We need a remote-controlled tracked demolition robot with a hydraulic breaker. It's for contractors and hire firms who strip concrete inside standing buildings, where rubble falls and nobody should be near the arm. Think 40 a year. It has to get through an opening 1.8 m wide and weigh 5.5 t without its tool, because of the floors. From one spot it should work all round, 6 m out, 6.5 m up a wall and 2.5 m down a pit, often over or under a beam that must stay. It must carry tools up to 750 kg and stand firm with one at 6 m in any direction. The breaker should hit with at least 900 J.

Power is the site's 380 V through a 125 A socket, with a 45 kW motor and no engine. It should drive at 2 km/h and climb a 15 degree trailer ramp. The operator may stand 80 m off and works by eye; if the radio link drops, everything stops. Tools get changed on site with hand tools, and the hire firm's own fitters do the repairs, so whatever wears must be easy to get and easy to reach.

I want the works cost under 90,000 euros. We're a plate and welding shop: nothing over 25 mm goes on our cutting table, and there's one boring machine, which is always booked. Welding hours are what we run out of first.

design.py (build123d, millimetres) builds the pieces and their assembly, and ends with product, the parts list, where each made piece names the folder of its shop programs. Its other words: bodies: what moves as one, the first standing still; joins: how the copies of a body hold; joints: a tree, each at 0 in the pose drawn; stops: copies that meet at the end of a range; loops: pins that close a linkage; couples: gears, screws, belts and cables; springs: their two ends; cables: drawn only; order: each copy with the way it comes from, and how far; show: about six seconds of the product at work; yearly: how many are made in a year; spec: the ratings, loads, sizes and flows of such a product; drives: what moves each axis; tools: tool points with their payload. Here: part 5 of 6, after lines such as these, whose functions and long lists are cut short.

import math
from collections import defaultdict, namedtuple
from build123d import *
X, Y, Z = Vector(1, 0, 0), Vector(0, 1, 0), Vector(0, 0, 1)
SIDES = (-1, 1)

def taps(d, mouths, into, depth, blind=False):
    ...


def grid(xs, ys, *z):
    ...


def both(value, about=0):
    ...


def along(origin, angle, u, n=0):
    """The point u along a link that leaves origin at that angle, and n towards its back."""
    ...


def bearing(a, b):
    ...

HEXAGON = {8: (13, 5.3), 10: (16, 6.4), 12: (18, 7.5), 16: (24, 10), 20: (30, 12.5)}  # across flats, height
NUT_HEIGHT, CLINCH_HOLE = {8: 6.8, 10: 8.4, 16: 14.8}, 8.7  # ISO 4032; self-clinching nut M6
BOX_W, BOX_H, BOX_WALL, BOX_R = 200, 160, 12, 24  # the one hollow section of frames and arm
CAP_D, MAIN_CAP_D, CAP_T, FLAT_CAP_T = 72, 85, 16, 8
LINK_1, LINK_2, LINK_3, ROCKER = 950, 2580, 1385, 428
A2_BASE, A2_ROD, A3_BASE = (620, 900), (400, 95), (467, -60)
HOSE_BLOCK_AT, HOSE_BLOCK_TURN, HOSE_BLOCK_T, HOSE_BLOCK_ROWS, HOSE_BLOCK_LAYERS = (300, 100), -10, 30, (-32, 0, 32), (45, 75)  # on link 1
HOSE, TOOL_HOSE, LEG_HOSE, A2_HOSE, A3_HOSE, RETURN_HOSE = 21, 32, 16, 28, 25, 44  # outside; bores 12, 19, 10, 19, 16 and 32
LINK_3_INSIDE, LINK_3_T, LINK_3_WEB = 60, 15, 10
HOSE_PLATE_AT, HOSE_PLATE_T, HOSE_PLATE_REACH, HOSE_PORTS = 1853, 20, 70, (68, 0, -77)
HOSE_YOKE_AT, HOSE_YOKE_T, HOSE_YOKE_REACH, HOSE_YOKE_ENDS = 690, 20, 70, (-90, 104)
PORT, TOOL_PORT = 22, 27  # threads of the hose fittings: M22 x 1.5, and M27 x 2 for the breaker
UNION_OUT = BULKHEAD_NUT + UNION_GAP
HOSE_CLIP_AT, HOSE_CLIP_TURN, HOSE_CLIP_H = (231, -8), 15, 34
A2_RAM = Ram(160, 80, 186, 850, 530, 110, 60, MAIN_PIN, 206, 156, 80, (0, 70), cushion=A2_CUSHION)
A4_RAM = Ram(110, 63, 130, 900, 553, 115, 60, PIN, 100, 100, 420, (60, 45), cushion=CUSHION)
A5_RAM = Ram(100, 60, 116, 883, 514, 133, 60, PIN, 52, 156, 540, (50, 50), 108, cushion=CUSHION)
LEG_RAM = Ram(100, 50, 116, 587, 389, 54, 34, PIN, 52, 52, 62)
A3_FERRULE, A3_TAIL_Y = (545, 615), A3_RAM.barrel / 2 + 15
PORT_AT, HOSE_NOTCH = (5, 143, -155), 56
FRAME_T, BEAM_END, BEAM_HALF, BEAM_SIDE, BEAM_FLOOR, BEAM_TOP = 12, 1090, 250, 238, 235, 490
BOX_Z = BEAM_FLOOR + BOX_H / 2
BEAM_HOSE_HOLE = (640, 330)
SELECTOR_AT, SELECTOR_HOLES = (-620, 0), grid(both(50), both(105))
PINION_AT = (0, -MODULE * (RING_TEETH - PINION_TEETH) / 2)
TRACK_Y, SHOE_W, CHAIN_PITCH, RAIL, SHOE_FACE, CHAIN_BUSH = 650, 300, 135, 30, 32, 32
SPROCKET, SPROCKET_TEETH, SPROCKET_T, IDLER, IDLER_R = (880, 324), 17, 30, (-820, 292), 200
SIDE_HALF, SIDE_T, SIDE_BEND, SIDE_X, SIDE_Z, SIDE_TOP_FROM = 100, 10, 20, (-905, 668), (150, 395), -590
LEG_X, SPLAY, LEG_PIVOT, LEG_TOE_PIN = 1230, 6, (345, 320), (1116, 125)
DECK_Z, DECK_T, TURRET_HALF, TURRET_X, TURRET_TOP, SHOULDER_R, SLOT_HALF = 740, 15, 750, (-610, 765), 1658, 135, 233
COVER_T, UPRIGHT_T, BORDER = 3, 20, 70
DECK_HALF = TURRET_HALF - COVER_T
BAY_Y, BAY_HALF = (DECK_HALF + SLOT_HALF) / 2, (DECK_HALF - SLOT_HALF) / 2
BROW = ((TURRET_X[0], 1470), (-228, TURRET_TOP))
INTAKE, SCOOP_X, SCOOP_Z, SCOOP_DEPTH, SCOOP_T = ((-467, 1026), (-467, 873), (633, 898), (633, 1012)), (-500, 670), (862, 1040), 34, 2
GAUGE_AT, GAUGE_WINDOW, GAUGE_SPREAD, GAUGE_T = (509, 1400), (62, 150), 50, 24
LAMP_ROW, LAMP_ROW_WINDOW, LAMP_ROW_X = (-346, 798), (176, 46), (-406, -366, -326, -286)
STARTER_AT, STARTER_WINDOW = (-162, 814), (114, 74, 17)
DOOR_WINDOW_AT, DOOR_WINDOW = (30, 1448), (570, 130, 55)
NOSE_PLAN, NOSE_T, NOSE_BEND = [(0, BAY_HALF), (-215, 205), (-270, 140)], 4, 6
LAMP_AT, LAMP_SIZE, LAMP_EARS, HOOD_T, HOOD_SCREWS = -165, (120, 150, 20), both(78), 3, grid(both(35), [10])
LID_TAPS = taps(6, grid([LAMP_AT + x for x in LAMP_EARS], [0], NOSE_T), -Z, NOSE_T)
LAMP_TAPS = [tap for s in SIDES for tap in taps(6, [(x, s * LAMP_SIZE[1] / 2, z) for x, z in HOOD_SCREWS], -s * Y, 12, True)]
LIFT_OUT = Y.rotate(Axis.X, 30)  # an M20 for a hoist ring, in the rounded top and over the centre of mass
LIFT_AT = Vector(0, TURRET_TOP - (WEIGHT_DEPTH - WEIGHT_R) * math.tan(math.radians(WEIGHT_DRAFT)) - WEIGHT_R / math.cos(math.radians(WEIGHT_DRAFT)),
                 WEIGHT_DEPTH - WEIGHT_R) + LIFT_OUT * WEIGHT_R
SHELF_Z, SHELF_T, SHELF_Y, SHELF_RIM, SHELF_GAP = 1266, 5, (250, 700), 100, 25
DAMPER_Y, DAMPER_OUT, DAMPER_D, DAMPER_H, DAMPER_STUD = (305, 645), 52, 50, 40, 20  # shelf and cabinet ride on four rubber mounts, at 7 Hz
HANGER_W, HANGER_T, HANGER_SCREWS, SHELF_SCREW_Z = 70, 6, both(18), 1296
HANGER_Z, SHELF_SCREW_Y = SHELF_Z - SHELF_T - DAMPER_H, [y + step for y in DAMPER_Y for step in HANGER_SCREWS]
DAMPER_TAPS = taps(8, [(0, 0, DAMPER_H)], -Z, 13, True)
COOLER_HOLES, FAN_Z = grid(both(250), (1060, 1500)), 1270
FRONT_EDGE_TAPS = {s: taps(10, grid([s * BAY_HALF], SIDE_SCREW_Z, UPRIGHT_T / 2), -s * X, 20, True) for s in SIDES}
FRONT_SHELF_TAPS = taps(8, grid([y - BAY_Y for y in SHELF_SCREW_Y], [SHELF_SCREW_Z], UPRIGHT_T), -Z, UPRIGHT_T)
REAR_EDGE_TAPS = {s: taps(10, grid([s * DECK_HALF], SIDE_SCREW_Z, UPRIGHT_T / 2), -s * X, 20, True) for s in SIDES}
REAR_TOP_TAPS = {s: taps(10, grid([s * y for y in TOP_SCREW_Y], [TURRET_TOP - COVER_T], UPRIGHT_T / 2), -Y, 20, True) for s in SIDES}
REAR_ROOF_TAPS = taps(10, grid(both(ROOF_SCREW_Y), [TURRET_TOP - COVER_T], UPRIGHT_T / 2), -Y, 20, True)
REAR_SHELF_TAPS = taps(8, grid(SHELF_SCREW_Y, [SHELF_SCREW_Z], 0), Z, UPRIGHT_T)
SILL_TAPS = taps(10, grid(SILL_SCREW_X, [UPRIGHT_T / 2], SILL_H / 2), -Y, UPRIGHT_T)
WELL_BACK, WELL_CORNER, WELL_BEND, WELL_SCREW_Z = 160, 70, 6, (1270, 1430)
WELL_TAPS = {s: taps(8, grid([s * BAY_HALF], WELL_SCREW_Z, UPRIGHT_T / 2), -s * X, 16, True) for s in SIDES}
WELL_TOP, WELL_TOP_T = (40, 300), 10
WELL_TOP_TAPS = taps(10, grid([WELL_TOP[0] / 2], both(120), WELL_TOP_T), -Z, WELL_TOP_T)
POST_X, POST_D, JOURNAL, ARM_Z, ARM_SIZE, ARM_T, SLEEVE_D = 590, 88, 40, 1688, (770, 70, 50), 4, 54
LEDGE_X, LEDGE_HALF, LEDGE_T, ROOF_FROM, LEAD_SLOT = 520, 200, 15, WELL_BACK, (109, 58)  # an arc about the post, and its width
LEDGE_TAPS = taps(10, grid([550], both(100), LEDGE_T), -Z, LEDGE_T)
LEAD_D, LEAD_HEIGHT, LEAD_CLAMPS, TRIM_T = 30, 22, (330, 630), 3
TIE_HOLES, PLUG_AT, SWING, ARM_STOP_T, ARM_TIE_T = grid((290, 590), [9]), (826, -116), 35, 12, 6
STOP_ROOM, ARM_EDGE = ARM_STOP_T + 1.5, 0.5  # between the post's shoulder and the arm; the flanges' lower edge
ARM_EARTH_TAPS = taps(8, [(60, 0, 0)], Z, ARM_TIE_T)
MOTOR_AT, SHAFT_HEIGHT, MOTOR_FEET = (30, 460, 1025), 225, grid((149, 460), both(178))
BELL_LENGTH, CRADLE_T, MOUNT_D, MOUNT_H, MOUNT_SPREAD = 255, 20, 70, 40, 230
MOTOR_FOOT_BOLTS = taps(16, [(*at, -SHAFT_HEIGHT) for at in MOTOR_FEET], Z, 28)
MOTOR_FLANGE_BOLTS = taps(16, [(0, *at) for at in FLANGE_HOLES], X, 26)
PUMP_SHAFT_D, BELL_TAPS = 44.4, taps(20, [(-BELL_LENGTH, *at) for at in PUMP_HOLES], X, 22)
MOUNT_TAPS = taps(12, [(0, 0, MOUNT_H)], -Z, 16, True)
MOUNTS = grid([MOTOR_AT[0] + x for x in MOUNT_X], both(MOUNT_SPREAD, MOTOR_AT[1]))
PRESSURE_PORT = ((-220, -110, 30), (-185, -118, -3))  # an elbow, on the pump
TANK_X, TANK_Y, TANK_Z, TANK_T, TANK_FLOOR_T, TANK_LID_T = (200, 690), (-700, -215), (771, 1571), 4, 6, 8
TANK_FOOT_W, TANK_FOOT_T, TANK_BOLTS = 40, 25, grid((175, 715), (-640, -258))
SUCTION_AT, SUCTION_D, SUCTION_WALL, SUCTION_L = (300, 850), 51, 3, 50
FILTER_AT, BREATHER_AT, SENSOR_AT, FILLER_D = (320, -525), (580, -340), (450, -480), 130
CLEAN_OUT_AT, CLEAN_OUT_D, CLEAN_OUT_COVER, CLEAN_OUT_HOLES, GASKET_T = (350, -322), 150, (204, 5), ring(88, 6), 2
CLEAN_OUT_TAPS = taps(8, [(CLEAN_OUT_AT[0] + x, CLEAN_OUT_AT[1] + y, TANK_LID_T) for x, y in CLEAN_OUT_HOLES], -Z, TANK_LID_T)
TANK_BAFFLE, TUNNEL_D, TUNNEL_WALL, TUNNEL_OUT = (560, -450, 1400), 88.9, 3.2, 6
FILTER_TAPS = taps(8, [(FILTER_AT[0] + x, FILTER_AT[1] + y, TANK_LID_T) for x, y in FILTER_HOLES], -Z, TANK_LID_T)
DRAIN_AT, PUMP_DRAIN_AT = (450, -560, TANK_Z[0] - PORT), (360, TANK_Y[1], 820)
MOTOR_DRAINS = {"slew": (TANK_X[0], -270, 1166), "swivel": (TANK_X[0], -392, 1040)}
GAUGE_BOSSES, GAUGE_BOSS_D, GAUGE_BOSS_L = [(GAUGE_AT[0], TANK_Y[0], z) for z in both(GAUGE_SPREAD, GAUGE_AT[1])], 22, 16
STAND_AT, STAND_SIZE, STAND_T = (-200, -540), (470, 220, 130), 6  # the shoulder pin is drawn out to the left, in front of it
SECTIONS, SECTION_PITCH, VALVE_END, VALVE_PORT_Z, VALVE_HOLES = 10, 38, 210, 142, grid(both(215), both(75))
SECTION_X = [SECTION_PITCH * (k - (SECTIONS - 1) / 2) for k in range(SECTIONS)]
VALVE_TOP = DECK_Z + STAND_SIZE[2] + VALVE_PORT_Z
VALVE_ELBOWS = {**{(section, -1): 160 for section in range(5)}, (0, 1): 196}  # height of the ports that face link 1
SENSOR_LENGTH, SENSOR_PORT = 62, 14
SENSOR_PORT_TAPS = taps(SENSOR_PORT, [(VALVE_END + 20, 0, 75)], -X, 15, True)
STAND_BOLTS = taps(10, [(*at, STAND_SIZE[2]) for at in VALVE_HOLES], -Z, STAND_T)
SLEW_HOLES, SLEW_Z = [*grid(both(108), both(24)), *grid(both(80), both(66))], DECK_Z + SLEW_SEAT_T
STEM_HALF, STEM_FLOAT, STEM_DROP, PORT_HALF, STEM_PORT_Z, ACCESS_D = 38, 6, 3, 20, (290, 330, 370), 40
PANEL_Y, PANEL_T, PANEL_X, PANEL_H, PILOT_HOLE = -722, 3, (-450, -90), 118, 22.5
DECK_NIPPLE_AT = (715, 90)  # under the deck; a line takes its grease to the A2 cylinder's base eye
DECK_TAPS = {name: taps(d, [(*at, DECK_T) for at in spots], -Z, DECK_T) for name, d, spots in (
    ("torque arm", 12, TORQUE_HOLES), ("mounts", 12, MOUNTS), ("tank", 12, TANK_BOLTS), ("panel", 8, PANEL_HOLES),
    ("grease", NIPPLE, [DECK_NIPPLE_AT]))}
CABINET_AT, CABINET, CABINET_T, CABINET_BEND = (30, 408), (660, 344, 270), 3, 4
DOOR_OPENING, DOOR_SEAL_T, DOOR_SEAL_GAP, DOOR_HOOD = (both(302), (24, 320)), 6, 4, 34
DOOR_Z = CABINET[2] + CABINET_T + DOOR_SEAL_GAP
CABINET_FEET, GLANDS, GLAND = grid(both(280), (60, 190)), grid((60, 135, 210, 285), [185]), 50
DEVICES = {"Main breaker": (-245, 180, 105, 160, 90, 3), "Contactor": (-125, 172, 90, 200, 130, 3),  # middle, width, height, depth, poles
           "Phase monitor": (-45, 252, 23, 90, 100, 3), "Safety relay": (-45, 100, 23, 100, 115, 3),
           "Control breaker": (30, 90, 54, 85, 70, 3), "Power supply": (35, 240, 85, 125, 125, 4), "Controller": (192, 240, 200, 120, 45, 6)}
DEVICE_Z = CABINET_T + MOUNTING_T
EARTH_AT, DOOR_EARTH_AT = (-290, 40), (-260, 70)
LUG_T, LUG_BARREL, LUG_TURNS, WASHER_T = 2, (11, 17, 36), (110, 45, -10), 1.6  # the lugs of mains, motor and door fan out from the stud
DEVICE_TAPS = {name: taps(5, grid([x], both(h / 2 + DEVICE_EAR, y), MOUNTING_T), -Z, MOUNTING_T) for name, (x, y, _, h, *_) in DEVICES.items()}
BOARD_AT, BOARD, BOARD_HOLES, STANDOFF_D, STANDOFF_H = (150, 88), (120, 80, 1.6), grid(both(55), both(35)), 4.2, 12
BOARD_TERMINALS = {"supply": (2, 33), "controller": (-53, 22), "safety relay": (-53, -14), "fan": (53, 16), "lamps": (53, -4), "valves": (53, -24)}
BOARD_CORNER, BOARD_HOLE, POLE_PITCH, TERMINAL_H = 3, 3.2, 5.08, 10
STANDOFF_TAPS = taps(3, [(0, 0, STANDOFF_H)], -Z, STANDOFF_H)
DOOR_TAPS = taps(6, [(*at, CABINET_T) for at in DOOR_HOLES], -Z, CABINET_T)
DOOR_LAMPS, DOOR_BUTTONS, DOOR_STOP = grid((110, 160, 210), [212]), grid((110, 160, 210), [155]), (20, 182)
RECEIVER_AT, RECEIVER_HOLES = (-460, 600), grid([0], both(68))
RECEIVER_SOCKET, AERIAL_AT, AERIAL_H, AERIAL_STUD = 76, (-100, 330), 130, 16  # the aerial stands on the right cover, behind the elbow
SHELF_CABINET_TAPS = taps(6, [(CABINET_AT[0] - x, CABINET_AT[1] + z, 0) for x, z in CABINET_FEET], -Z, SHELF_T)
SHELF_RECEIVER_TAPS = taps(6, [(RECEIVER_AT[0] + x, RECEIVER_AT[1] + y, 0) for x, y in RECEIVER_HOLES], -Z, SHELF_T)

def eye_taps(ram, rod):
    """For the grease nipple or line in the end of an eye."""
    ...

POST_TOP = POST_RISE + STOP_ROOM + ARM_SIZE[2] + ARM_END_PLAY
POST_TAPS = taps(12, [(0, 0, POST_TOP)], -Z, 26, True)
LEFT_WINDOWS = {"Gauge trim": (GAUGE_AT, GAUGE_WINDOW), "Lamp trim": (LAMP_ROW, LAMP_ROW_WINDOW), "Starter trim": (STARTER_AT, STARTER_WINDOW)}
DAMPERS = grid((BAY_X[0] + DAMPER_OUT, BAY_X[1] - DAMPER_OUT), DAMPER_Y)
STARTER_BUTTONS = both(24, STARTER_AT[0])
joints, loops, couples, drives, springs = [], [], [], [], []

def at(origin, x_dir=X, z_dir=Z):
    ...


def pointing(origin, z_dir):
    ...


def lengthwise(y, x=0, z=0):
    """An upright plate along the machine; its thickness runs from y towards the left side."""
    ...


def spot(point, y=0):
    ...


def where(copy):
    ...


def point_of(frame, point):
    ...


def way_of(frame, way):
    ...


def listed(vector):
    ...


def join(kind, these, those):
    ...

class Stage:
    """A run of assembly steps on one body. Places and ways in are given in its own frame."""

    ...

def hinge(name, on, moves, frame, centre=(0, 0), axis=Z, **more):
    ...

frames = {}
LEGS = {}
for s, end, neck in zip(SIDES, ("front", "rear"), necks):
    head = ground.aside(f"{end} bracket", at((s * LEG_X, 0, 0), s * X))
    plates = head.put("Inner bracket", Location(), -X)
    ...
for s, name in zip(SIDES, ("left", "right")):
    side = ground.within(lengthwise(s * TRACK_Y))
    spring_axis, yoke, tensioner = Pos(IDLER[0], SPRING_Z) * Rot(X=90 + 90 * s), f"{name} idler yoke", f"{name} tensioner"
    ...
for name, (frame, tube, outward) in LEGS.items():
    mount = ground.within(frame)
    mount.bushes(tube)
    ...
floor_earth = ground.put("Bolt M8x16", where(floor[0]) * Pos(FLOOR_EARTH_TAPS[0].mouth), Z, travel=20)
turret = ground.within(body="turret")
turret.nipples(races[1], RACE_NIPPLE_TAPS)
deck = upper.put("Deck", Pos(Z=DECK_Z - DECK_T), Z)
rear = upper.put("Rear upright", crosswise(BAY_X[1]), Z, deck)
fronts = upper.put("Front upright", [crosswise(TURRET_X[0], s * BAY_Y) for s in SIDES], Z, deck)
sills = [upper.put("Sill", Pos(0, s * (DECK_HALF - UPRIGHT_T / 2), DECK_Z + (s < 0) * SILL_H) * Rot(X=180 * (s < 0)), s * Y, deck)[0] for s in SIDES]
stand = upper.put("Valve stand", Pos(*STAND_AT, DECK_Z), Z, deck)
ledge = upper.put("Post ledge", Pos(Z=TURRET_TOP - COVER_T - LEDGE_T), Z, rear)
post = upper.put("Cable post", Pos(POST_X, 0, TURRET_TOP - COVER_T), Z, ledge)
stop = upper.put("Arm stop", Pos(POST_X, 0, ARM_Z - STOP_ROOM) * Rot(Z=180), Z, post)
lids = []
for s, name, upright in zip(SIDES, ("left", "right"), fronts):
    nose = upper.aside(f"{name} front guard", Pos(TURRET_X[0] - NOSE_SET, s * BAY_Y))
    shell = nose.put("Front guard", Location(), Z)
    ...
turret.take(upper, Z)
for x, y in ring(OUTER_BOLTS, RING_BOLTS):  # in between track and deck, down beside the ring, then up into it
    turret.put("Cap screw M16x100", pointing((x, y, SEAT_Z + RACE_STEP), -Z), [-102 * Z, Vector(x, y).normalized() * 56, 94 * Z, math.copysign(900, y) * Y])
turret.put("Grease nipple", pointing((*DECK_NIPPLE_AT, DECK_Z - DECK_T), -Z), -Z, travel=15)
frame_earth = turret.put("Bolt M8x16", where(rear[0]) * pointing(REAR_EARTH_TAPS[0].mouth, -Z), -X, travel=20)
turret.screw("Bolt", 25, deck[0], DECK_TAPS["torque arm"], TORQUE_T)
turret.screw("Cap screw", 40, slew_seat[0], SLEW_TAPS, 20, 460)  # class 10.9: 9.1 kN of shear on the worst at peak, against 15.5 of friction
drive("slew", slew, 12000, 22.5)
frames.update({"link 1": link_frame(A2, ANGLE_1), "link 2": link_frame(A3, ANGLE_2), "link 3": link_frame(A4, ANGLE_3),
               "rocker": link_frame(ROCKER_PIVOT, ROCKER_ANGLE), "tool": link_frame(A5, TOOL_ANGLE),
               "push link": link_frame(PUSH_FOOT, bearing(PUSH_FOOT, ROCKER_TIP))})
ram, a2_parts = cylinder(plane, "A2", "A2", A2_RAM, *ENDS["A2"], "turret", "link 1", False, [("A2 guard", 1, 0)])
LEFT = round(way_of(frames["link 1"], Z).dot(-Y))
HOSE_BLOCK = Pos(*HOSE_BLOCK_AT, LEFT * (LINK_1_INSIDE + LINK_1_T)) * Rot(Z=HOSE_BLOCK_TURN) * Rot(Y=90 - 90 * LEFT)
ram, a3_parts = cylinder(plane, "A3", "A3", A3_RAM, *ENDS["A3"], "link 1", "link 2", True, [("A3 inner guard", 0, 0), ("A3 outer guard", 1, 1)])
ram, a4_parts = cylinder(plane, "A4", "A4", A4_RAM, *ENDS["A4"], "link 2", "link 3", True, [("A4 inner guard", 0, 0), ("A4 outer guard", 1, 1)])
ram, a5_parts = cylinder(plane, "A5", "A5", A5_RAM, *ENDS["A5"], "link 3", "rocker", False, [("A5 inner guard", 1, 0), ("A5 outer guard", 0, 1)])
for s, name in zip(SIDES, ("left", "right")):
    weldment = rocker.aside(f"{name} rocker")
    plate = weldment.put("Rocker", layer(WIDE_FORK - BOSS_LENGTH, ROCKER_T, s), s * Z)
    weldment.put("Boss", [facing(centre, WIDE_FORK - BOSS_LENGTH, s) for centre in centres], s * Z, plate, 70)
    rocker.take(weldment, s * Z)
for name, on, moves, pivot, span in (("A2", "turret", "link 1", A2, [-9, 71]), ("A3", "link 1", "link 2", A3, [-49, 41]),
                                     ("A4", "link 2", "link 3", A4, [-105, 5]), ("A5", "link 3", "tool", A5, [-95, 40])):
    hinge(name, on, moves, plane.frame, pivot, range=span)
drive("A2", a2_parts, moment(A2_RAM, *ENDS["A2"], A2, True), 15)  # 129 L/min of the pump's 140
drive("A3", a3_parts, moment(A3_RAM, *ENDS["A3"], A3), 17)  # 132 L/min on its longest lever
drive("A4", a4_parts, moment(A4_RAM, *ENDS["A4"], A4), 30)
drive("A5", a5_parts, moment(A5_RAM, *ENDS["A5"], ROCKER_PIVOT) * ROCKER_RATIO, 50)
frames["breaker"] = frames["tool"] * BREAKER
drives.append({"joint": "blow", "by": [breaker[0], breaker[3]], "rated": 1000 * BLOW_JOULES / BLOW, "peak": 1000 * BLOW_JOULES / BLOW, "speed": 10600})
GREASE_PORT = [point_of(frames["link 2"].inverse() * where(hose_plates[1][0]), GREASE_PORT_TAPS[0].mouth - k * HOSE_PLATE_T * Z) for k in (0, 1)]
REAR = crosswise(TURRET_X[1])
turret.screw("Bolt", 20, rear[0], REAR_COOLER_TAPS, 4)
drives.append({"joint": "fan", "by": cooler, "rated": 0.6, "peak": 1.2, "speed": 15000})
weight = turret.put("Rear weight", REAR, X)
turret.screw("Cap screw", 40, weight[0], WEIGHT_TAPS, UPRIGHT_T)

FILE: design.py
join("press", turret.within(REAR).put("Lift plug", pointing(LIFT_AT, LIFT_OUT), LIFT_OUT, travel=20), weight)

tank = turret.aside("tank")
bottom = tank.put("Tank floor", Pos(Z=TANK_Z[0] - TANK_FLOOR_T), Z)
tank.put("Tank foot", [Pos(0, y, DECK_Z) for _, y in TANK_BOLTS[:2]], -Z, bottom)
outer_wall = tank.put("Tank outer wall", Location(), Z, bottom)
inner_wall = tank.put("Tank inner wall", Location(), Z, bottom + outer_wall)
tank.put("Gauge boss", [pointing(place, Y) for place in GAUGE_BOSSES], -Y, outer_wall, 30)
tank.put("Suction pipe", pointing(spot(SUCTION_AT, TANK_Y[1] - 10), Y), Y, inner_wall, 40)
tank.put("Tank baffle", lengthwise(TANK_BAFFLE[1]), Z, bottom + outer_wall, 850)
tank.put("Pin tunnel", pointing(spot(A2_BASE, TANK_Y[0] - TUNNEL_OUT), Y), -Y, outer_wall + inner_wall, 520)
lid = tank.put("Tank lid", Pos(Z=TANK_Z[1]), Z, outer_wall + inner_wall)
PORTS = [pointing(DRAIN_AT, -Z), pointing(PUMP_DRAIN_AT, Y), *(pointing(place, -X) for place in MOTOR_DRAINS.values()),
         *(Pos(*place, TANK_Z[1] + TANK_LID_T) for place in (BREATHER_AT, SENSOR_AT))]
for place, wall in zip(PORTS, (bottom, inner_wall, outer_wall, outer_wall, lid, lid)):
    piece, length = ("Drain boss", TOOL_PORT) if wall is inner_wall else ("Port boss", PORT)
    tank.put(piece, place * Pos(Z=-length), way_of(place, Z), wall, 35)
for place, piece in ((PORTS[0], "Drain plug"), (PORTS[2], "Hose end"), (PORTS[3], "Hose end")):
    tank.put(piece, place, way_of(place, Z), travel=25)
top = tank.within(Pos(Z=TANK_Z[1] + TANK_LID_T))
top.put("Return filter", Pos(*FILTER_AT), Z, travel=350)
top.screw("Bolt", 20, lid[0], FILTER_TAPS, 12)
top.put("Tank gasket", Pos(*CLEAN_OUT_AT), Z, travel=30)
top.put("Tank cover", Pos(*CLEAN_OUT_AT, GASKET_T), Z, travel=30)
top.screw("Bolt", 16, lid[0], CLEAN_OUT_TAPS, GASKET_T + CLEAN_OUT_COVER[1])
top.put("Breather", Pos(*BREATHER_AT), Z, travel=30)
top.put("Oil sensor", Pos(*SENSOR_AT), Z, travel=330)
tank.put("Level gauge", lengthwise(TANK_Y[0], *GAUGE_AT), -Y, travel=30)
tank.put("Banjo bolt", [lengthwise(y - GAUGE_T, x, z) for x, y, z in GAUGE_BOSSES], -Y, travel=45)
turret.take(tank, Z, 1000)
turret.screw("Cap screw", 45, deck[0], DECK_TAPS["tank"], TANK_FOOT_T)
turret.put("Tool hose end", PORTS[1], Y, travel=1000)  # through the windows in the arm's cheeks

mounts = turret.put("Rubber mount", [Pos(*place, DECK_Z) for place in MOUNTS], Z, travel=30)
pack = turret.aside("power unit", Pos(*MOTOR_AT))
motor = pack.unit([("Motor", Location()), ("Motor rotor", Location(), "motor shaft")], Z)
pack.put("Motor cradle", [at((0, 0, -SHAFT_HEIGHT - (s > 0) * CRADLE_T), X, s * Z) for s in SIDES], -Z)
pack.bolt("Bolt", 65, motor[0], MOTOR_FOOT_BOLTS, CRADLE_T)
coupling = pack.within(body="motor shaft").put("Coupling", Location(), -X)
bell = pack.put("Bell housing", Location(), -X)
pack.bolt("Bolt", 65, motor[0], MOTOR_FLANGE_BOLTS, 20, radial=True)
pump = pack.unit([("Pump", Pos(-BELL_LENGTH)), ("Pump shaft", Pos(-BELL_LENGTH), "motor shaft")], -X)
pack.screw("Cap screw", 40, bell[0], BELL_TAPS, 20, 300)
join("press", coupling, [motor[1], pump[1]])  # one hub is keyed and one splined, with the spider between them
turret.take(pack, Z, 1000)
for mount in mounts:
    turret.screw("Cap screw", 35, mount, MOUNT_TAPS, CRADLE_T)
hinge("motor", "turret", "motor shaft", Pos(*MOTOR_AT), axis=X)
drives.append({"joint": "motor", "by": motor, "rated": 290, "peak": 640, "speed": 8844})


def pilots(stage, piece, spots, way, t):
    stage.put(piece, spots, way, travel=200)
    stage.put("Pilot nut", [place * Pos(Z=-t - 8) for place in spots], -way, travel=200)


# ---- Electrics
side_panel = turret.aside("side panel")
side_panel.put("Side panel", Location(), Z)
pilots(side_panel, "Pilot lamp", [lengthwise(PANEL_Y, x, LAMP_ROW[1]) for x in LAMP_ROW_X], -Y, PANEL_T)
for piece, x in zip(("Off button", "On button"), STARTER_BUTTONS):
    pilots(side_panel, piece, [lengthwise(PANEL_Y, x, STARTER_AT[1])], -Y, PANEL_T)
turret.take(side_panel, Z)
turret.screw("Bolt", 20, deck[0], DECK_TAPS["panel"], PANEL_T, 150)
bank = turret.put("Valve bank", Pos(*STAND_AT, DECK_Z + STAND_SIZE[2]), Z)
turret.bolt("Cap screw", 30, stand[0], STAND_BOLTS, 12)
sensor = turret.put("Pressure sensor", where(bank[0]) * pointing(SENSOR_PORT_TAPS[0].mouth, X), X, travel=20)
dampers = []
for x, y in DAMPERS:
    inward = -math.copysign(1, x) * X
    hanger = turret.aside(f"shelf hanger {len(dampers) + 1}", at(Vector(x, y, HANGER_Z) - inward * DAMPER_OUT, inward))
    hanger.put("Shelf hanger", Location(), Z)
    dampers += hanger.put("Shelf mount", Pos(DAMPER_OUT), Z, travel=30)
    hanger.put("Nut M8", Pos(DAMPER_OUT, 0, -HANGER_T - NUT_HEIGHT[8]), -Z, travel=30)
    turret.take(hanger, Z, 500)
turret.screw("Bolt", 20, rear[0], REAR_SHELF_TAPS, HANGER_T)
turret.screw("Bolt", 20, fronts[1], FRONT_SHELF_TAPS, HANGER_T)
tray = turret.aside("shelf")
shelf = tray.put("Shelf", Pos(Z=SHELF_Z), Z)
tray.clinch(shelf[0], SHELF_CABINET_TAPS + SHELF_RECEIVER_TAPS)
turret.take(tray, [210 * Z, 600 * Y])
for damper in dampers:
    turret.screw("Bolt", 16, damper, DAMPER_TAPS, SHELF_T)
cabinet = turret.aside("cabinet", at((*CABINET_AT, SHELF_Z), -X, Y))
case = cabinet.put("Cabinet", Location(), Z)
chassis = cabinet.aside("mounting plate", Pos(Z=CABINET_T))
plate = chassis.put("Mounting plate", Location(), Z)
join("press", standoffs := chassis.put("Standoff", [Pos(BOARD_AT[0] + x, BOARD_AT[1] + y) for x, y in BOARD_HOLES], -Z, travel=30), plate)
cabinet.take(chassis, Z)
join("weld", plate, case)
ends = [cabinet.put(piece, Pos(Y=CABINET[1] / 2) * Rot(Z=90 - 90 * s), s * X, case)[0] for s, piece in ((1, "Cabinet front end"), (-1, "Cabinet rear end"))]
mouth = cabinet.aside("door frame", Pos(Z=CABINET[2]))
door_frame = mouth.put("Door frame", Location(), Z)
mouth.clinch(door_frame[0], DOOR_TAPS)
cabinet.take(mouth, Z)
join("weld", door_frame, case + ends)
for s, glands in ((1, GLANDS[1:2]), (-1, GLANDS)):
    spots = [at((s * CABINET[0] / 2, y, z), Z, s * X) for y, z in glands]
    cabinet.put("Cable gland", spots, s * X, travel=20)
    cabinet.put("Gland nut", [place * Pos(Z=-CABINET_T - 8) for place in spots], [-40 * s * X, 300 * Z])
cabinet.put("Relay board", Pos(*BOARD_AT, CABINET_T + STANDOFF_H), Z)
for standoff in standoffs:
    cabinet.screw("Board screw", 6, standoff, STANDOFF_TAPS, BOARD[2])
for name, (x, y, *_) in DEVICES.items():
    cabinet.put(name, Pos(x, y, DEVICE_Z), Z)
    cabinet.screw("Cap screw", 10, plate[0], DEVICE_TAPS[name], 4.5)
# The earth stud, on bare metal: the frame's strap lies under its head, and three lugs and a washer between its nuts, with 7 of thread to spare
strap_lug = cabinet.put("Cable lug", at((*EARTH_AT, 0), Y, -Z), -Z, travel=30)
cabinet.put("Bolt M8x40", pointing((*EARTH_AT, -LUG_T), -Z), -Z, travel=45)
cabinet.put("Nut M8", Pos(*EARTH_AT, DEVICE_Z), Z)
stack = cabinet.within(Pos(*EARTH_AT, DEVICE_Z + NUT_HEIGHT[8]))
earth_lugs = [stack.put("Cable lug", Pos(Z=k * LUG_T) * Rot(Z=turn), [30 * Z, 20 * X, 300 * Z])[0] for k, turn in enumerate(LUG_TURNS)]
stack.put("Washer M8", Pos(Z=len(LUG_TURNS) * LUG_T), Z)
stack.put("Nut M8", Pos(Z=len(LUG_TURNS) * LUG_T + WASHER_T), Z)
join("glue", cabinet.put("Door seal", Pos(Z=CABINET[2] + CABINET_T), Z, travel=30), door_frame)
turret.take(cabinet, Z, 500)
for x, z in CABINET_FEET:  # in through the door's opening
    Stage("turret", cabinet.frame).put("Dome screw M6x12", pointing((x, CABINET_T, z), Y), [42 * Y, 400 * Z])
door = turret.aside("cabinet door", cabinet.frame * Pos(Z=DOOR_Z))
door.bolt("Bolt", 16, door.put("Cabinet door", Location(), Z)[0], taps(8, [(*DOOR_EARTH_AT, CABINET_T)], -Z, CABINET_T), 0)
for piece, spots in (("Pilot lamp", DOOR_LAMPS), ("On button", DOOR_BUTTONS[:2]), ("Off button", DOOR_BUTTONS[2:]), ("Stop button", [DOOR_STOP]),
                     ("Isolator handle", [DEVICES["Main breaker"][:2]])):
    pilots(door, piece, [Pos(*place, CABINET_T) for place in spots], Z, CABINET_T)
turret.take(door, Y)
turret.screw("Dome screw", 16, door_frame[0], DOOR_TAPS, DOOR_SEAL_GAP + CABINET_T)
turret.put("Receiver", Pos(*RECEIVER_AT, SHELF_Z), Z)
turret.screw("Dome screw", 12, shelf[0], SHELF_RECEIVER_TAPS, 4)
for guard_lid in lids:
    slope = turret.within(where(guard_lid) * Pos(LAMP_AT, 0, NOSE_T))
    lamp = slope.put("Work lamp", Location(), Z, travel=50)
    slope.screw("Dome screw", 16, guard_lid, LID_TAPS, 5)
    slope.put("Lamp hood", Location(), Z, travel=60)
    slope.screw("Dome screw", 12, lamp[0], LAMP_TAPS, HOOD_T)

# ---- The well's walls, covers and cable arm
well = turret.aside("well")
liner = well.put("Well left", Location(), Z)
well.put("Well right", lengthwise(SLOT_HALF), Y, liner)
well_top = well.put("Well top", Pos(WELL_BACK, 0, TURRET_TOP - COVER_T - WELL_TOP_T), X, liner)
turret.take(well, Z, 700)
for s, upright in zip(SIDES, fronts):
    turret.screw("Dome screw", 16, upright, WELL_TAPS[-s], COVER_T)
for s, name, upright, sill in zip(SIDES, ("Left cover", "Right cover"), fronts, sills):
    cover = turret.aside(name.lower())
    skin_copy = cover.put(name, Location(), Z)
    cover.put("Brow", Pos(spot(BROW[0])) * Rot(Y=-bearing(*BROW)) * (Location() if s > 0 else Pos(Z=COVER_T) * Rot(X=180)), Z, skin_copy)
    cover.put("Air scoop", Pos(Y=-DECK_HALF) if s < 0 else Pos(0, DECK_HALF, sum(SCOOP_Z)) * Rot(X=180), -s * Y, skin_copy)
    for piece, (centre, _) in (LEFT_WINDOWS if s < 0 else {"Door trim": (DOOR_WINDOW_AT, DOOR_WINDOW)}).items():
        join("glue", cover.put(piece, at(spot(centre, s * TURRET_HALF), X, s * Y), s * Y, travel=30), skin_copy)
    if s > 0:
        pilots(cover, "Aerial", [Pos(*AERIAL_AT, TURRET_TOP)], Z, COVER_T)
    turret.take(cover, (0, s, 0.1), 600)
    for into, tapped in ((upright, FRONT_EDGE_TAPS[s]), (rear[0], REAR_EDGE_TAPS[s]), (rear[0], REAR_TOP_TAPS[s]), (sill, SILL_TAPS)):
        turret.screw("Dome screw", 20, into, tapped, COVER_T)
join("press", turret.put("Filler plug", Pos(*FILTER_AT, TURRET_TOP), Z, travel=30), ["Left cover-1"])
roof = turret.put("Roof", Pos(Z=TURRET_TOP - COVER_T), Z)
turret.screw("Dome screw", 20, rear[0], REAR_ROOF_TAPS, COVER_T)
turret.screw("Dome screw", 16, ledge[0], LEDGE_TAPS, COVER_T)
turret.screw("Dome screw", 16, well_top[0], WELL_TOP_TAPS, COVER_T)
join("glue", turret.put("Edge trim", Pos(Z=TURRET_TOP), Z, travel=30), roof)
boom = turret.aside("cable arm", Pos(POST_X, 0, ARM_Z), "cable arm")
channel = boom.put("Cable arm", Location(), Z)
hub = boom.put("Arm sleeve", Pos(Z=-STOP_ROOM), -Z, channel)
tie = boom.put("Arm tie", Pos(Z=1), -Z, channel + hub)
shoulders = boom.put("Arm stop", Pos(Z=ARM_EDGE - ARM_STOP_T), -Z, channel)
boom.put("Lead clamp", [Pos(x) for x in LEAD_CLAMPS], -Z, channel)
arm_earth = boom.put("Bolt M8x16", Pos(Z=1) * pointing(ARM_EARTH_TAPS[0].mouth, -Z), -Z, travel=20)
turret.take(boom, Z)
turret.put("Flat cap", where(post[0]) * Pos(Z=POST_TOP), Z, travel=30)
turret.screw("Sunk screw", 30, post[0], POST_TAPS, FLAT_CAP_T)
Stage("cable arm", boom.frame).put("Mains plug", Pos(spot(PLUG_AT)), -Z)
hinge("cable arm", "turret", "cable arm", boom.frame, range=[-SWING, SWING], holds_by="hand")
stops = [{"joint": "cable arm", "at": end, "between": shoulders + stop} for end in both(SWING)]


# ======== Hoses and cables

def on(body, *points, frame=None):
    frame = frame or frames.get(body, Location())
    return [(body, point_of(frame, point)) for point in points]


def lay(d, finish, *legs, radius=None, free=0):
    """Runs straight from corner to corner."""
    owners, spots = zip(*(corner for leg in legs for corner in leg))
    ways = [(b - a).normalized() for a, b in zip(spots, spots[1:])]
    angles = [0, *(math.radians(a.get_angle(b)) for a, b in zip(ways, ways[1:])), 0]
    backs = [math.tan(angle / 2) for angle in angles]
    room = [0.99 * (b - a).length / max(ta + tb, 1e-6) for a, b, ta, tb in zip(spots, spots[1:], backs, backs[1:])]
    through = [(owners[0], spots[0], ways[0])]
    for k in range(1, len(ways)):
        r, steps = min(radius or 5 * d, room[k - 1], room[k]), math.ceil(angles[k] / 0.6 + 1e-6)
        ahead, start = ways[k - 1], spots[k] - ways[k - 1] * r * backs[k]
        inward = (ways[k] - ahead * ahead.dot(ways[k])) / max(math.sin(angles[k]), 1e-6)
        for turn in (angles[k] * step / steps for step in range(steps + 1)):
            point = start + ahead * r * math.sin(turn) + inward * r * (1 - math.cos(turn))
            if (point - through[-1][1]).length > d / 2 and (point - spots[-1]).length > d / 2:
                through.append((owners[k], point, ahead * math.cos(turn) + inward * math.sin(turn)))
    through.append((owners[-1], spots[-1], ways[-1]))
    seams = [(a[1] + b[1]) / 2 for a, b in zip(through, through[1:]) if a[0] not in (b[0], "turret")]  # it bends freely where it passes from link to link
    through[1:-1] = [place for place in through[1:-1] if all((place[1] - seam).length > free for seam in seams)]
    cables.append({"d": d, "finish": finish, "through": [[body, [round(v, 1) for v in point], listed(way)] for body, point, way in through]})


def house(*points):
    return on("turret", *points)


def below(*points):
    return on("undercarriage", *points)


def from_valve(section, side, rise):
    x, y = STAND_AT[0] + [*SECTION_X, VALVE_END][section], STAND_AT[1] - 30 * side
    if (section, side) in VALVE_ELBOWS:
        top = DECK_Z + STAND_SIZE[2] + VALVE_ELBOWS[section, side]
        return house((x, STAND_AT[1] + 60, top), (x, STAND_AT[1] + 60 + rise, top))
    return house((x, y, VALVE_TOP), (x, y, VALVE_TOP + rise))


def to_block(section, side, row, tier):
    """From the valve in a hanging loop, on to link 1 behind the shoulder pin, and through the clamp there."""
    rise, *belly, lead = SHOULDER_LOOPS[row, tier]
    runs = (-HOSE_BLOCK_T / 2 - lead, -HOSE_BLOCK_T / 2, HOSE_BLOCK_T / 2, 90)
    return from_valve(section, side, rise) + house(*belly) + on(
        "link 1", *(point_of(HOSE_BLOCK, (LEFT * u, HOSE_BLOCK_ROWS[row], HOSE_BLOCK_LAYERS[tier])) for u in runs))


def to_ram(name, ram, u, side, *before):
    """Into one side of a cylinder's load-holding valve. Points are (along, towards the valve, out to that side)."""
    flip = side * round(way_of(frames[name], Z).Y)
    points = (*before, (ram.valve + u, ram.barrel / 2 + 12, 38))
    return on(f"{name} barrel", *((x, -y if name == "A2" else y, flip * z) for x, y, z in points), frame=frames[name])


def inside(*points):
    return on("turret", *points, frame=cabinet.frame)


def past_well(z):
    """From under the roof to the left bay, between the well's corner and the tank."""
    return (WELL_BACK + 60, -150, z), (WELL_BACK - 25, -235, z)


def terminal(name, pole, end):
    x, y, width, high, deep, poles = DEVICES[name]
    return x + (pole - (poles - 1) / 2) * width / poles, y + end * 0.4 * high, DEVICE_Z + 0.65 * deep - 8


def on_board(name):
    return BOARD_AT[0] + BOARD_TERMINALS[name][0], BOARD_AT[1] + BOARD_TERMINALS[name][1], CABINET_T + STANDOFF_H + BOARD[2] + TERMINAL_H


def wire(d, finish, a, b, height):
    lay(d, finish, inside(a, (*a[:2], height), (*b[:2], height), b))


def leaving(start, end, gland, seat=(0, 0)):
    """From a terminal out through one of the glands in the cabinet's front (1) or rear (-1) end."""
    y, z = GLANDS[gland][0] + seat[0], GLANDS[gland][1] + seat[1]
    return inside(start, (*start[:2], z), (start[0] + end * 60, y, z), (end * (CABINET[0] / 2 + 110), y, z))


# Hoses are ISO 18752 compact, 28 MPa. Their least bend radius is 65 in DN10, 90 in DN12, 100 in DN16 and 120 in DN19
# Supply
#   earth: the fourth core of the mains lead and of the motor's, to the stud in the cabinet; 16 mm2 straps from there to the door and the turret frame,
#     and on to the cable arm and, by the slip ring, the lower frame; each lug lies on bare metal under its screw's head
#   24 V, 30 A: power supply behind the 6 A control breaker (which also feeds the phase monitor), relay board with a fuse for each branch
# Drivers and inputs
#   motor: contactor, started by the controller through the safety relay, and motor cable; its thermistors, the pressure and oil sensors and the filter's switch: controller inputs, a lead each
#   tracks, slew, A2 to A5, breaker, spare line, outriggers: a valve section each, its coils (0.8 A) on the controller by the valve loom
#   outrigger selector: controller, slip ring in the swivel, lead in the lower frame
#   brakes of slew and tracks, and the cylinders' load-holding valves: spring-applied, opened by the pressure in their own hoses
#   fan (8.3 A) and work lamps (2.5 A): relays on the board, switched by the controller
#   radio receiver: CAN and 24 V from the controller, and a coaxial lead to the aerial outside; other buttons and pilot lamps: controller, by the door leads and the panel lead
#   stop chain, in series on both channels of the safety relay: the receiver's stop relays (they open at the remote's stop button or a lost link),
#     the stop button on the right, the red button on the left and the phase monitor, a lead each; it drops the contactor and the board's relay that feeds all valve coils
RUBBER, ARMOURED, GREY_WIRE, RED_WIRE, EARTH_WIRE = "black rubber", "#b9bec6 plastic", "grey plastic", "red plastic", "#9db52c plastic"
FREE, FREE_RUN = 2000, 110
HOSE_END, COUPLING, HOSE_Y, ELBOW_Y = 72, 205, BOX_H / 2 + HOSE_PLATE_REACH, 211
cables = []

# ---- Up the arm. The left-hand hoses hang in loops beside the shoulder, and the right-hand ones arch over and cross through link 1.
# Each has 60 or more to spare with link 1 right down. All pass the elbow over its pin.
SHOULDER_LOOPS = {  # by the place in the clamp: run out of the valve, two corners, run into the clamp
    (1, 1): (120, (-180, -345, 780), (-535, -135, 755), 45), (2, 1): (85, (-245, -370, 860), (-325, -160, 865), 80),
    (0, 1): (75, (-280, -355, 850), (-420, -200, 915), 30), (2, 0): (75, (-295, -355, 945), (-265, -155, 670), 110),
    (1, 0): (50, (-375, -345, 945), (-330, -140, 775), 30), (0, 0): (90, (-385, -335, 960), (-315, -95, 870), 30)}
SHOULDER_ARCHES = {  # by valve section: rise, corner, run into the cross tube
    3: (175, (-280, -345, 1250), 120), 4: (240, (-305, -400, 1245), 135), 2: (265, (-370, -325, 1195), 95), 1: (245, (-420, -300, 1195), 95)}
ARM_HOSES = (  # valve section, size, place in the clamp, in the cross tube, in the row along link 1 and in the yoke, way along link 2
    (3, HOSE, (2, 1), (150, 45, ELBOW_Y), 44, 58, [(1050, 0, 135), (1380, 14, 145), (1640, HOSE_PORTS[0], HOSE_Y)]),
    (4, TOOL_HOSE, (1, 1), (150, 14, ELBOW_Y), 14, 18, [(1020, -42, 135), (1320, -52, 160), (1620, HOSE_PORTS[1], HOSE_Y)]),
    (2, HOSE, (0, 1), (180, 50, 178), -16, -20, [(1040, -112, 150), (1300, -150, 175), (1500, -130, 175), (1680, HOSE_PORTS[2], HOSE_Y)]),
    (1, HOSE, (2, 0), (182, 24, 178), -40, -54, [(880, -100, 150), (1120, -110, 205), (1560, -150, 215)]))
HOSE_TIES = ((260, (27, 135), 180), (420, (-16, 106), 157))  # along link 2, across the bundle, and out from the middle
TOOL_LOOP = {  # the breaker's hoses under link 3 and behind the tool
    -1: ([(270, -190, -235), (718, -146, -190), (930, -309, -160)], [(191, -605, -170), (405, -450, -190), (290, -205, -225), (120, -30, -240)]),
    1: ([(380, -200, 275), (720, -150, 70), (934, -276, 50)], [(182, -590, 120), (435, -450, 180), (280, -195, 215), (110, -12, 255)])}

for s in SIDES:
    for k, (section, d, clamped, (cross_u, cross_n, lane), row, in_yoke, run) in enumerate(ARM_HOSES):
        if s < 0:
            start = to_block(section, -1, *clamped) + on("link 1", (560, row, -(ELBOW_Y if clamped[1] else 178)))
        else:
            rise, arch, lead = SHOULDER_ARCHES[section]
            crossing = [(cross_u, cross_n, z) for z in (-125 - lead, -125, lane)]
            start = from_valve(section, 1, rise) + house(arch) + on("link 1", *crossing, (330, cross_n, lane), (560, row, lane))
        elbow = on("link 1", (790, row - 15, s * ELBOW_Y), (LINK_1 + 145 + row, row + 32, s * ELBOW_Y))
        run = [(380, 45 + row, 165), (HOSE_YOKE_AT - 90, in_yoke + 12, 125), (HOSE_YOKE_AT + 90, in_yoke - 12, 125), *run]
        if k < len(HOSE_PORTS):
            end = on("link 2", (HOSE_PLATE_AT - HOSE_PLATE_T / 2 - HOSE_END, HOSE_PORTS[k], s * HOSE_Y))
        else:
            end = to_ram("A4", A4_RAM, 35, s, (A4_RAM.valve + 35, A4_RAM.barrel / 2 + 12, 190))
        lay(d, RUBBER, start, elbow, on("link 2", *((u, n, s * z) for u, n, z in run)), end, radius=FREE, free=FREE_RUN)
    for u, (low, high), z in HOSE_TIES:
        lay(5, RUBBER, on("link 2", *((u, n, s * (z + out)) for n, out in ((50, -19), (low, -19), (low, 19), (high, 19), (high, -19), (55, -19)))))

    # On to the tool's cylinder in a ribbed sleeve, and to the breaker in armour
    plate, clip = HOSE_PLATE_AT + HOSE_PLATE_T / 2 + UNION_OUT, LINK_3_INSIDE + LINK_3_T + HOSE_CLIP_H / 2
    lay(24, RUBBER,
        on("link 2", (plate + HOSE_END, HOSE_PORTS[0], s * HOSE_Y), (2040, HOSE_PORTS[0], s * 175), (2030, -150, s * 235), (2110, -350, s * 215)),
        on("link 3", (480, -290, s * 190), (330, -170, s * 190), *((*along(HOSE_CLIP_AT, HOSE_CLIP_TURN, 0, n), s * clip) for n in (75, -60)),
           (230, 200, s * 135)),
        to_ram("A5", A5_RAM, 35, s, (400, 60, 150), (A5_RAM.valve + 35, A5_RAM.barrel / 2 + 32, 170)), radius=FREE)
    port = frames["tool"].inverse() * Pos(point_of(frames["breaker"], (PORT_AT[0], 0, PORT_AT[2] + HOSE_END)) + s * PORT_AT[1] * Y)
    lay(TOOL_HOSE, ARMOURED,
        on("link 2", (plate + COUPLING, HOSE_PORTS[1], s * HOSE_Y), (2260, HOSE_PORTS[1], s * 190)), on("link 3", *TOOL_LOOP[s][0]),
        on("tool", *TOOL_LOOP[s][1], (135, port.position.Y, s * 180), port.position), radius=FREE)
lay(10, RUBBER, on("link 2", GREASE_PORT[1], (2060, GREASE_PORT[1].Y, 125), (2150, -160, 340)),  # grease line, 250 longer than at full stretch
    on("link 3", (390, -250, 330), (550, -290, 130), (680, -195, -110), (895, -185, -130), (1055, -370, -70)),
    on("tool", (214, -600, 190), (430, -470, 260), (320, -230, 130), (290, -130, 60), (290, -33, 60)), radius=FREE)
# The strap that gathers it with the breaker's hoses; all three slide through
STRAP_Z = LINK_3_INSIDE + LINK_3_T
lay(6, RUBBER, on("link 3", (808, -90, -STRAP_Z), (808, -90, -STRAP_Z - 30), (800, -170, -205), (785, -238, -200), (785, -215, 105), (808, -90, STRAP_Z + 40), (808, -90, STRAP_Z)))

# ---- The pairs for A3, A2 and the slew drive
A3_WAYS = (((850, -85, -180), (955, -40, -280), (1295, -220, -230), (405, 235, -150)),  # three corners on link 1, one on the barrel
           ((805, -110, -185), (990, -10, -340), (1030, -275, -135), (260, 115, -75)))
A2_WAYS = ((330, (15, -335, 1260), (110, -205, 1220), 155), (300, (40, -395, 1235), (210, -140, 1245), 210))  # rise, two corners, and how far out beside the cylinder
for k, s in enumerate(SIDES):
    lay(A3_HOSE, RUBBER, to_block(0, s, 1 - k, 0),
        on("link 1", (560, -68 - 27 * k, -178), *A3_WAYS[k][:-1]),
        on("A3 barrel", A3_WAYS[k][-1], *((A3_FERRULE[0] - run, A3_TAIL_Y, PORT_HALF * s) for run in (80 - 55 * k, 0)), frame=frames["A3"]), radius=FREE)
    rise, *corners, out = A2_WAYS[k]
    lay(A2_HOSE, RUBBER, from_valve(5, s, rise), house(*corners), to_ram("A2", A2_RAM, 56 - 42 * k, -1, (A2_RAM.valve + 56 - 42 * k, A2_RAM.barrel / 2 + 12, out)), radius=FREE)
    lay(HOSE, RUBBER, from_valve(6, s, 305 + 26 * k), house((25 * s, PINION_AT[1], VALVE_TOP + 305 + 26 * k), (25 * s, PINION_AT[1], SLEW_Z + 455)))
A2_EYE = eye_taps(A2_RAM, False)[0].mouth  # its grease line lies in a bow that follows the barrel's swing
lay(10, RUBBER, on("A2 barrel", A2_EYE, A2_EYE - 50 * X, frame=frames["A2"]),
    house((*DECK_NIPPLE_AT, DECK_Z + 110), (*DECK_NIPPLE_AT, DECK_Z)), radius=FREE, free=FREE_RUN)

# ---- Six ways down through the swivel: two travel motors, and the selector that feeds the outriggers
SELECTOR_X, MOTOR_PORT_Y = SELECTOR_AT[0], TRACK_Y - SIDE_HALF - 135
LEG_ARCH = 550  # the outriggers' hoses stand in an arch, which the folding leg draws flat ahead of its knee cover
for k, s in enumerate(SIDES):
    for n, section in enumerate((9, 8, 7)):
        lane, drop, z, rise = -148 - 26 * k, -356 + 26 * n, BEAM_TOP + STEM_PORT_Z[n], 100 + 26 * (n + k)
        lay(HOSE, RUBBER, from_valve(section, s, rise), house((lane, drop, VALVE_TOP + rise), (lane, drop, z), (lane, PORT_HALF * s, z), (-STEM_HALF, PORT_HALF * s, z)))
    for j in SIDES:
        (x, z), high = BEAM_HOSE_HOLE, 428 + PORT_HALF * j
        lay(HOSE, RUBBER, below((54, PORT_HALF * s, high), (150, PORT_HALF * s, high), (280, 150 * s, 442 + 13 * j), (530, 150 * s, 442 + 13 * j), (x, 165 * s, z + 14 * j),
                                (x, s * MOTOR_PORT_Y, z + 14 * j), (SPROCKET[0] - 72, s * MOTOR_PORT_Y, SPROCKET[1] + 30 * j)))
    lay(HOSE, RUBBER, below((-54, PORT_HALF * s, 445), (SELECTOR_X, PORT_HALF * s, 445), (SELECTOR_X, PORT_HALF * s, BEAM_FLOOR + 110)))
for name in LEGS:
    end, s = (1 if "rear" in name else -1), (-1 if "left" in name else 1)
    for j in SIDES:
        y, z, x, lane, bend = s * (27 + 11 * j), BOX_Z + 11 * j, SELECTOR_X + 22 * j, s * (100 + 9 * j), end * (LEG_X + 22 - 12 * j)
        start = [(SELECTOR_X - 65, y, z)] if end < 0 else [(x, s * 88, 270), (x, s * 168, 270), (x, s * 168, 420), (-300, lane, 405), (550, lane, 405), (690, y, z)]
        flip = -j * end * round(way_of(frames[name], Z).X)
        lay(LEG_HOSE, RUBBER, below(*start, (bend, y, z), (bend, y - 10 * s, LEG_ARCH), (bend, 150 * s, LEG_ARCH)),
            on(f"{name} barrel", *((x, LEG_RAM.barrel / 2 + 13, 22 * flip) for x in (-85, LEG_RAM.valve)), frame=frames[name]))

# ---- Suction, pressure, load sensing, and the return through cooler and filter
PUMP_FRAME, COOLER_X = Pos(*MOTOR_AT) * Pos(-BELL_LENGTH), TURRET_X[1] - 45
lay(60, RUBBER, on("turret", (-140, -100, -150), (-30, -100, -150), frame=PUMP_FRAME),
    house((-30, 205, 862), (SUCTION_AT[0], 205, SUCTION_AT[1] + 12), (SUCTION_AT[0], TANK_Y[1] + SUCTION_L, SUCTION_AT[1])))
lay(TOOL_HOSE, RUBBER, on("turret", PRESSURE_PORT[1], frame=PUMP_FRAME),
    house((-205, 275, 825), (-205, -275, 825), (-205, -275, 1240)), from_valve(SECTIONS, -1, 228)[::-1], radius=150)
lay(12, RUBBER, on("turret", (-200, -45, 115), (-200, -170, 115), frame=PUMP_FRAME),
    house((-300, 290, 900), (-240, 150, 830), (-240, -300, 810), (STAND_AT[0] - VALVE_END, -380, 810), (STAND_AT[0] - VALVE_END, -405, 945), (STAND_AT[0] - VALVE_END, STAND_AT[1] + 60, 945)))
FILTER_Z = TANK_Z[1] + TANK_LID_T + 38
lay(RETURN_HOSE, RUBBER, from_valve(SECTIONS, 1, 460), house((100, -275, 1480), (210, -165, 1500), (480, -170, 1548), (COOLER_X, -170, 1548)))
lay(RETURN_HOSE, RUBBER, house((COOLER_X, 170, 1548), (560, 170, 1548), (FILTER_AT[0], 60, FILTER_Z), (FILTER_AT[0], FILTER_AT[1] + 85, FILTER_Z)))

# ---- Case drains of pump, slew drive and, through the swivel, the travel motors
drain_ends = [point_of(place, HOSE_END * Z) for place in PORTS[1:4]]
lay(TOOL_HOSE, RUBBER, on("turret", (-60, -105, 0), (-60, -210, 0), frame=PUMP_FRAME),
    house((-190, 225, 945), (-50, 175, 800), drain_ends[0] + 335 * Y, drain_ends[0]), radius=FREE)
lay(HOSE, RUBBER, house((50, PINION_AT[1], drain_ends[1].Z), drain_ends[1]))
_, drain_y, drain_z = drain_ends[2]
lay(HOSE, RUBBER, house((STEM_HALF, 0, 850), (170, 0, 850), (170, drain_y, 850), (-20, drain_y, 850), (-20, drain_y, drain_z), drain_ends[2]))
for s in SIDES:
    x, z = BEAM_HOSE_HOLE
    lay(14, RUBBER, below((54, PORT_HALF * s, 370), (120, PORT_HALF * s, 370), (170, 128 * s, 370), (270, 128 * s, 415), (550, 128 * s, 415), (x + 24, 140 * s, z),
                                  (x + 24, s * MOTOR_PORT_Y, z), (SPROCKET[0] - 55, s * MOTOR_PORT_Y, SPROCKET[1])))

# ---- Mains and motor: each sheath is drawn on to the middle pole, and its other cores branch from it
LEAD_Z, LEAD_X = ARM_Z + LEAD_HEIGHT, POST_X + LEAD_SLOT[0] - 6
mains_pole, motor_pole = terminal("Main breaker", 1, 1), terminal("Contactor", 1, -1)
lay(LEAD_D, RUBBER, on("cable arm", (POST_X + PLUG_AT[0], 0, ARM_Z + PLUG_AT[1]), (POST_X + PLUG_AT[0], 0, LEAD_Z), (LEAD_X, 0, LEAD_Z)),
    house((LEAD_X, 0, 1470)), inside((-530, *GLANDS[3]), (mains_pole[0] + 20, *GLANDS[3]), mains_pole), radius=92)
lay(28, RUBBER, inside(motor_pole, (motor_pole[0], *GLANDS[0]), (-675, *GLANDS[0])), on("turret", (675, -50, 295), (570, -50, 295), frame=Pos(*MOTOR_AT)))


def into_lug(lug, *runs):
    """Along a lug's barrel to its mouth, from that far out."""
    return on("turret", *((LUG_BARREL[2] + out, 0, LUG_BARREL[0] / 2 + 0.5) for out in (*runs, 0)), frame=where(lug))


for device_name, end, branch, way_down, lug in (("Main breaker", 1, (-303, *GLANDS[3]), [(-312, 250, 140), (-312, 150, 60)], earth_lugs[0]),
                                                ("Contactor", -1, (-235, *GLANDS[0]), [(-215, 70, 120)], earth_lugs[1])):
    for pole in (0, 2):
        x, y, z = terminal(device_name, pole, end)
        lay(9, RUBBER, inside(branch, (x, y, 150), (x, y, z)))
    lay(9, EARTH_WIRE, inside(branch, *way_down), into_lug(lug, 20))

# ---- Earth straps
STRAP, LUG = 8, HEXAGON[8][1]
frame_stud, floor_stud, arm_stud = (point_of(where(stud[0]), LUG * Z) for stud in (frame_earth, floor_earth, arm_earth))
lay(STRAP, EARTH_WIRE, into_lug(earth_lugs[2], 35)[::-1], inside((-215, 35, 215), (*DOOR_EARTH_AT, 235), (*DOOR_EARTH_AT, DOOR_Z + CABINET_T - 16)))
lay(STRAP, EARTH_WIRE, into_lug(strap_lug[0], 60)[::-1], house((450, 300, 1430), (600, 280, 1420), frame_stud - 55 * X, frame_stud))
lay(STRAP, EARTH_WIRE, house(frame_stud, frame_stud + (-45, 0, 25), (690, 45, 1530), (684, 26, 1630)), on("cable arm", arm_stud + (30, 22, -9), arm_stud))
lay(STRAP, EARTH_WIRE, house(frame_stud, frame_stud + (-50, 0, -25), (420, 123, 1360), (110, 123, 985), (14, 123, 825), (14, STEM_HALF, 825)))
lay(STRAP, EARTH_WIRE, below((30, 0, BEAM_TOP - 170), (30, 0, 280), (220, 0, 280), (270, 0, 430), (floor_stud.X, 0, 430), floor_stud))

# ---- In the cabinet
for pole in range(3):
    wire(10, RUBBER, terminal("Main breaker", pole, -1), terminal("Contactor", pole, 1), 155)
wire(8, RUBBER, terminal("Contactor", 2, 1), terminal("Control breaker", 1, 1), 170)
wire(6, RUBBER, terminal("Control breaker", 0, -1), terminal("Phase monitor", 1, 1), 165)
wire(8, RUBBER, terminal("Control breaker", 2, -1), terminal("Power supply", 0, 1), 165)
wire(4, GREY_WIRE, terminal("Controller", 1, -1), terminal("Safety relay", 1, 1), 145)
for pole, finish, x in zip((3, 2), (RED_WIRE, "blue plastic"), both(POLE_PITCH / 2)[::-1]):
    wire(4, finish, terminal("Power supply", pole, -1), tuple(Vector(on_board("supply")) + x * X), 100 + 8 * pole)
wire(8, GREY_WIRE, on_board("controller"), terminal("Controller", 0, -1), 70)
wire(8, RED_WIRE, on_board("valves"), terminal("Controller", 3, -1), 70)
wire(6, GREY_WIRE, on_board("safety relay"), terminal("Safety relay", 2, -1), 105)
wire(4, GREY_WIRE, terminal("Safety relay", 0, -1), terminal("Contactor", 2, -1), 110)
wire(4, GREY_WIRE, terminal("Phase monitor", 1, -1), terminal("Safety relay", 0, 1), 100)
DOOR_BACK = DOOR_Z + CABINET_T - 45
wire(5, GREY_WIRE, (*DOOR_STOP, DOOR_BACK), terminal("Safety relay", 2, 1), 150)
for k, place in enumerate(DOOR_LAMPS + DOOR_BUTTONS):
    wire(4, GREY_WIRE, (*place, DOOR_BACK), terminal("Controller", 1 + k % 3, 1 if k < 3 else -1), 110)

# ---- From the cabinet to the machine
coil_top, coil_y = DECK_Z + STAND_SIZE[2] + 125, STAND_AT[1] - 110
lay(14, GREY_WIRE, leaving(terminal("Controller", 4, -1), -1, 1, (9, 0)),
    house((450, -170, 1414), *past_well(1414), (70, coil_y, 1250), (70, coil_y, coil_top + 8), (STAND_AT[0] + SECTION_X[0], coil_y, coil_top + 7)))
backs = [(x, PANEL_Y + 45, z) for x, z in grid(STARTER_BUTTONS[::-1], STARTER_AT[1:]) + grid(LAMP_ROW_X[::-1], LAMP_ROW[1:])]
lay(6, GREY_WIRE, leaving(terminal("Controller", 5, -1), -1, 1, (-4, 10)),
    house((435, -160, 1400), *past_well(1400), (120, -640, 1250), (120, PANEL_Y + 60, backs[0][2]), (backs[0][0], PANEL_Y + 66, backs[0][2]), backs[0]))
stop_back = backs.pop(1)
lay(5, GREY_WIRE, leaving(terminal("Safety relay", 1, -1), -1, 1, (4, 12)),
    house((425, -152, 1388), *past_well(1388), (108, -632, 1240), (108, PANEL_Y + 60, 834), Vector(stop_back) + (0, 19, 20), stop_back))
for a, b in zip(backs, backs[1:]):
    lay(4, GREY_WIRE, house(a, Vector(a) + 16 * Y, Vector(b) + 16 * Y, b))
lay(8, GREY_WIRE, leaving(terminal("Controller", 4, 1), -1, 1, (-10, 0)), house((420, 110, 1395), (100, 110, 1000), (0, 110, 850), (0, STEM_HALF, 850)))
lay(8, GREY_WIRE, below((0, 0, BEAM_TOP - 170), (0, 0, 275), (-170, 50, 275), (-260, 50, 440), (SELECTOR_X + 32, 45, 440), (SELECTOR_X + 32, 45, BEAM_FLOOR + 170)))
lay(8, RED_WIRE, leaving(on_board("fan"), -1, 2, (-9, 0)), house((560, 250, 1440), (600, 0, FAN_Z), (TURRET_X[1] - 100, 0, FAN_Z)))
lay(6, GREY_WIRE, leaving(terminal("Controller", 0, 1), -1, 2, (0, 9)), on("turret", (600, 60, 420), (600, 60, 295), (560, 60, 295), frame=Pos(*MOTOR_AT)))
sensor_top = TANK_Z[1] + TANK_LID_T + 45
lay(5, GREY_WIRE, leaving(terminal("Controller", 5, 1), -1, 2, (9, 0)),
    house((SENSOR_AT[0], 0, 1481), (SENSOR_AT[0], -100, sensor_top + 22), (*SENSOR_AT, sensor_top + 22), (*SENSOR_AT, sensor_top)))
lay(5, GREY_WIRE, leaving(terminal("Controller", 5, 1), -1, 2, (0, -9)),
    house((430, 60, 1472), (200, -100, FILTER_Z), (200, FILTER_AT[1], FILTER_Z), (FILTER_AT[0] - 85, FILTER_AT[1], FILTER_Z)))
sensor_end = point_of(where(sensor[0]), SENSOR_LENGTH * Z)
lay(4, GREY_WIRE, leaving(terminal("Controller", 3, 1), -1, 2), house((410, -130, 1455), *past_well(1442), sensor_end + (50, 0, 250), sensor_end + 50 * X, sensor_end))
lay(7, GREY_WIRE, leaving(terminal("Controller", 4, 1), 1, 1, (8, 0)), house((-410, 690, SHELF_Z + 135), (RECEIVER_AT[0] + 30, 690, SHELF_Z + 30), (RECEIVER_AT[0] + 30, RECEIVER_AT[1] + 55, SHELF_Z + 30)))
lay(7, GREY_WIRE, leaving(terminal("Safety relay", 1, 1), 1, 1, (0, 9)),
    house((-422, 702, SHELF_Z + 135), (RECEIVER_AT[0] + 10, 702, SHELF_Z + 30), (RECEIVER_AT[0] + 10, RECEIVER_AT[1] + 55, SHELF_Z + 30)))
socket, aerial_foot = Vector(*RECEIVER_AT, SHELF_Z + RECEIVER_SOCKET), Vector(*AERIAL_AT, TURRET_TOP - AERIAL_STUD)
lay(5, RUBBER, house(socket, socket + 110 * Z, (-360, AERIAL_AT[1], 1520), aerial_foot - 70 * Z, aerial_foot), radius=50)
for s, guard_lid in zip(SIDES, lids):
    if s < 0:
        start = leaving(on_board("lamps"), -1, 1, (-4, -10)) + house((465, -150, 1400), *past_well(1430), (-200, -440, 1500))
    else:
        start = leaving(on_board("lamps"), 1, 1, (-8, 0)) + house((-430, BAY_Y, 1390))
    lay(7, RED_WIRE, start, house((-640, s * BAY_Y, 1385)), on("turret", (LAMP_AT, 0, -55), (LAMP_AT, 0, NOSE_T), frame=where(guard_lid)))

ORANGE, BLACK, GUARD_BLACK, YELLOW = "#f4482a paint", "#17181a paint", "#26292c paint", "#f2c718 paint"
S355, S235, SHEET, ALLOY = "structural steel S355", "mild steel S235", "steel DC01", "alloy steel 42CrMo4"
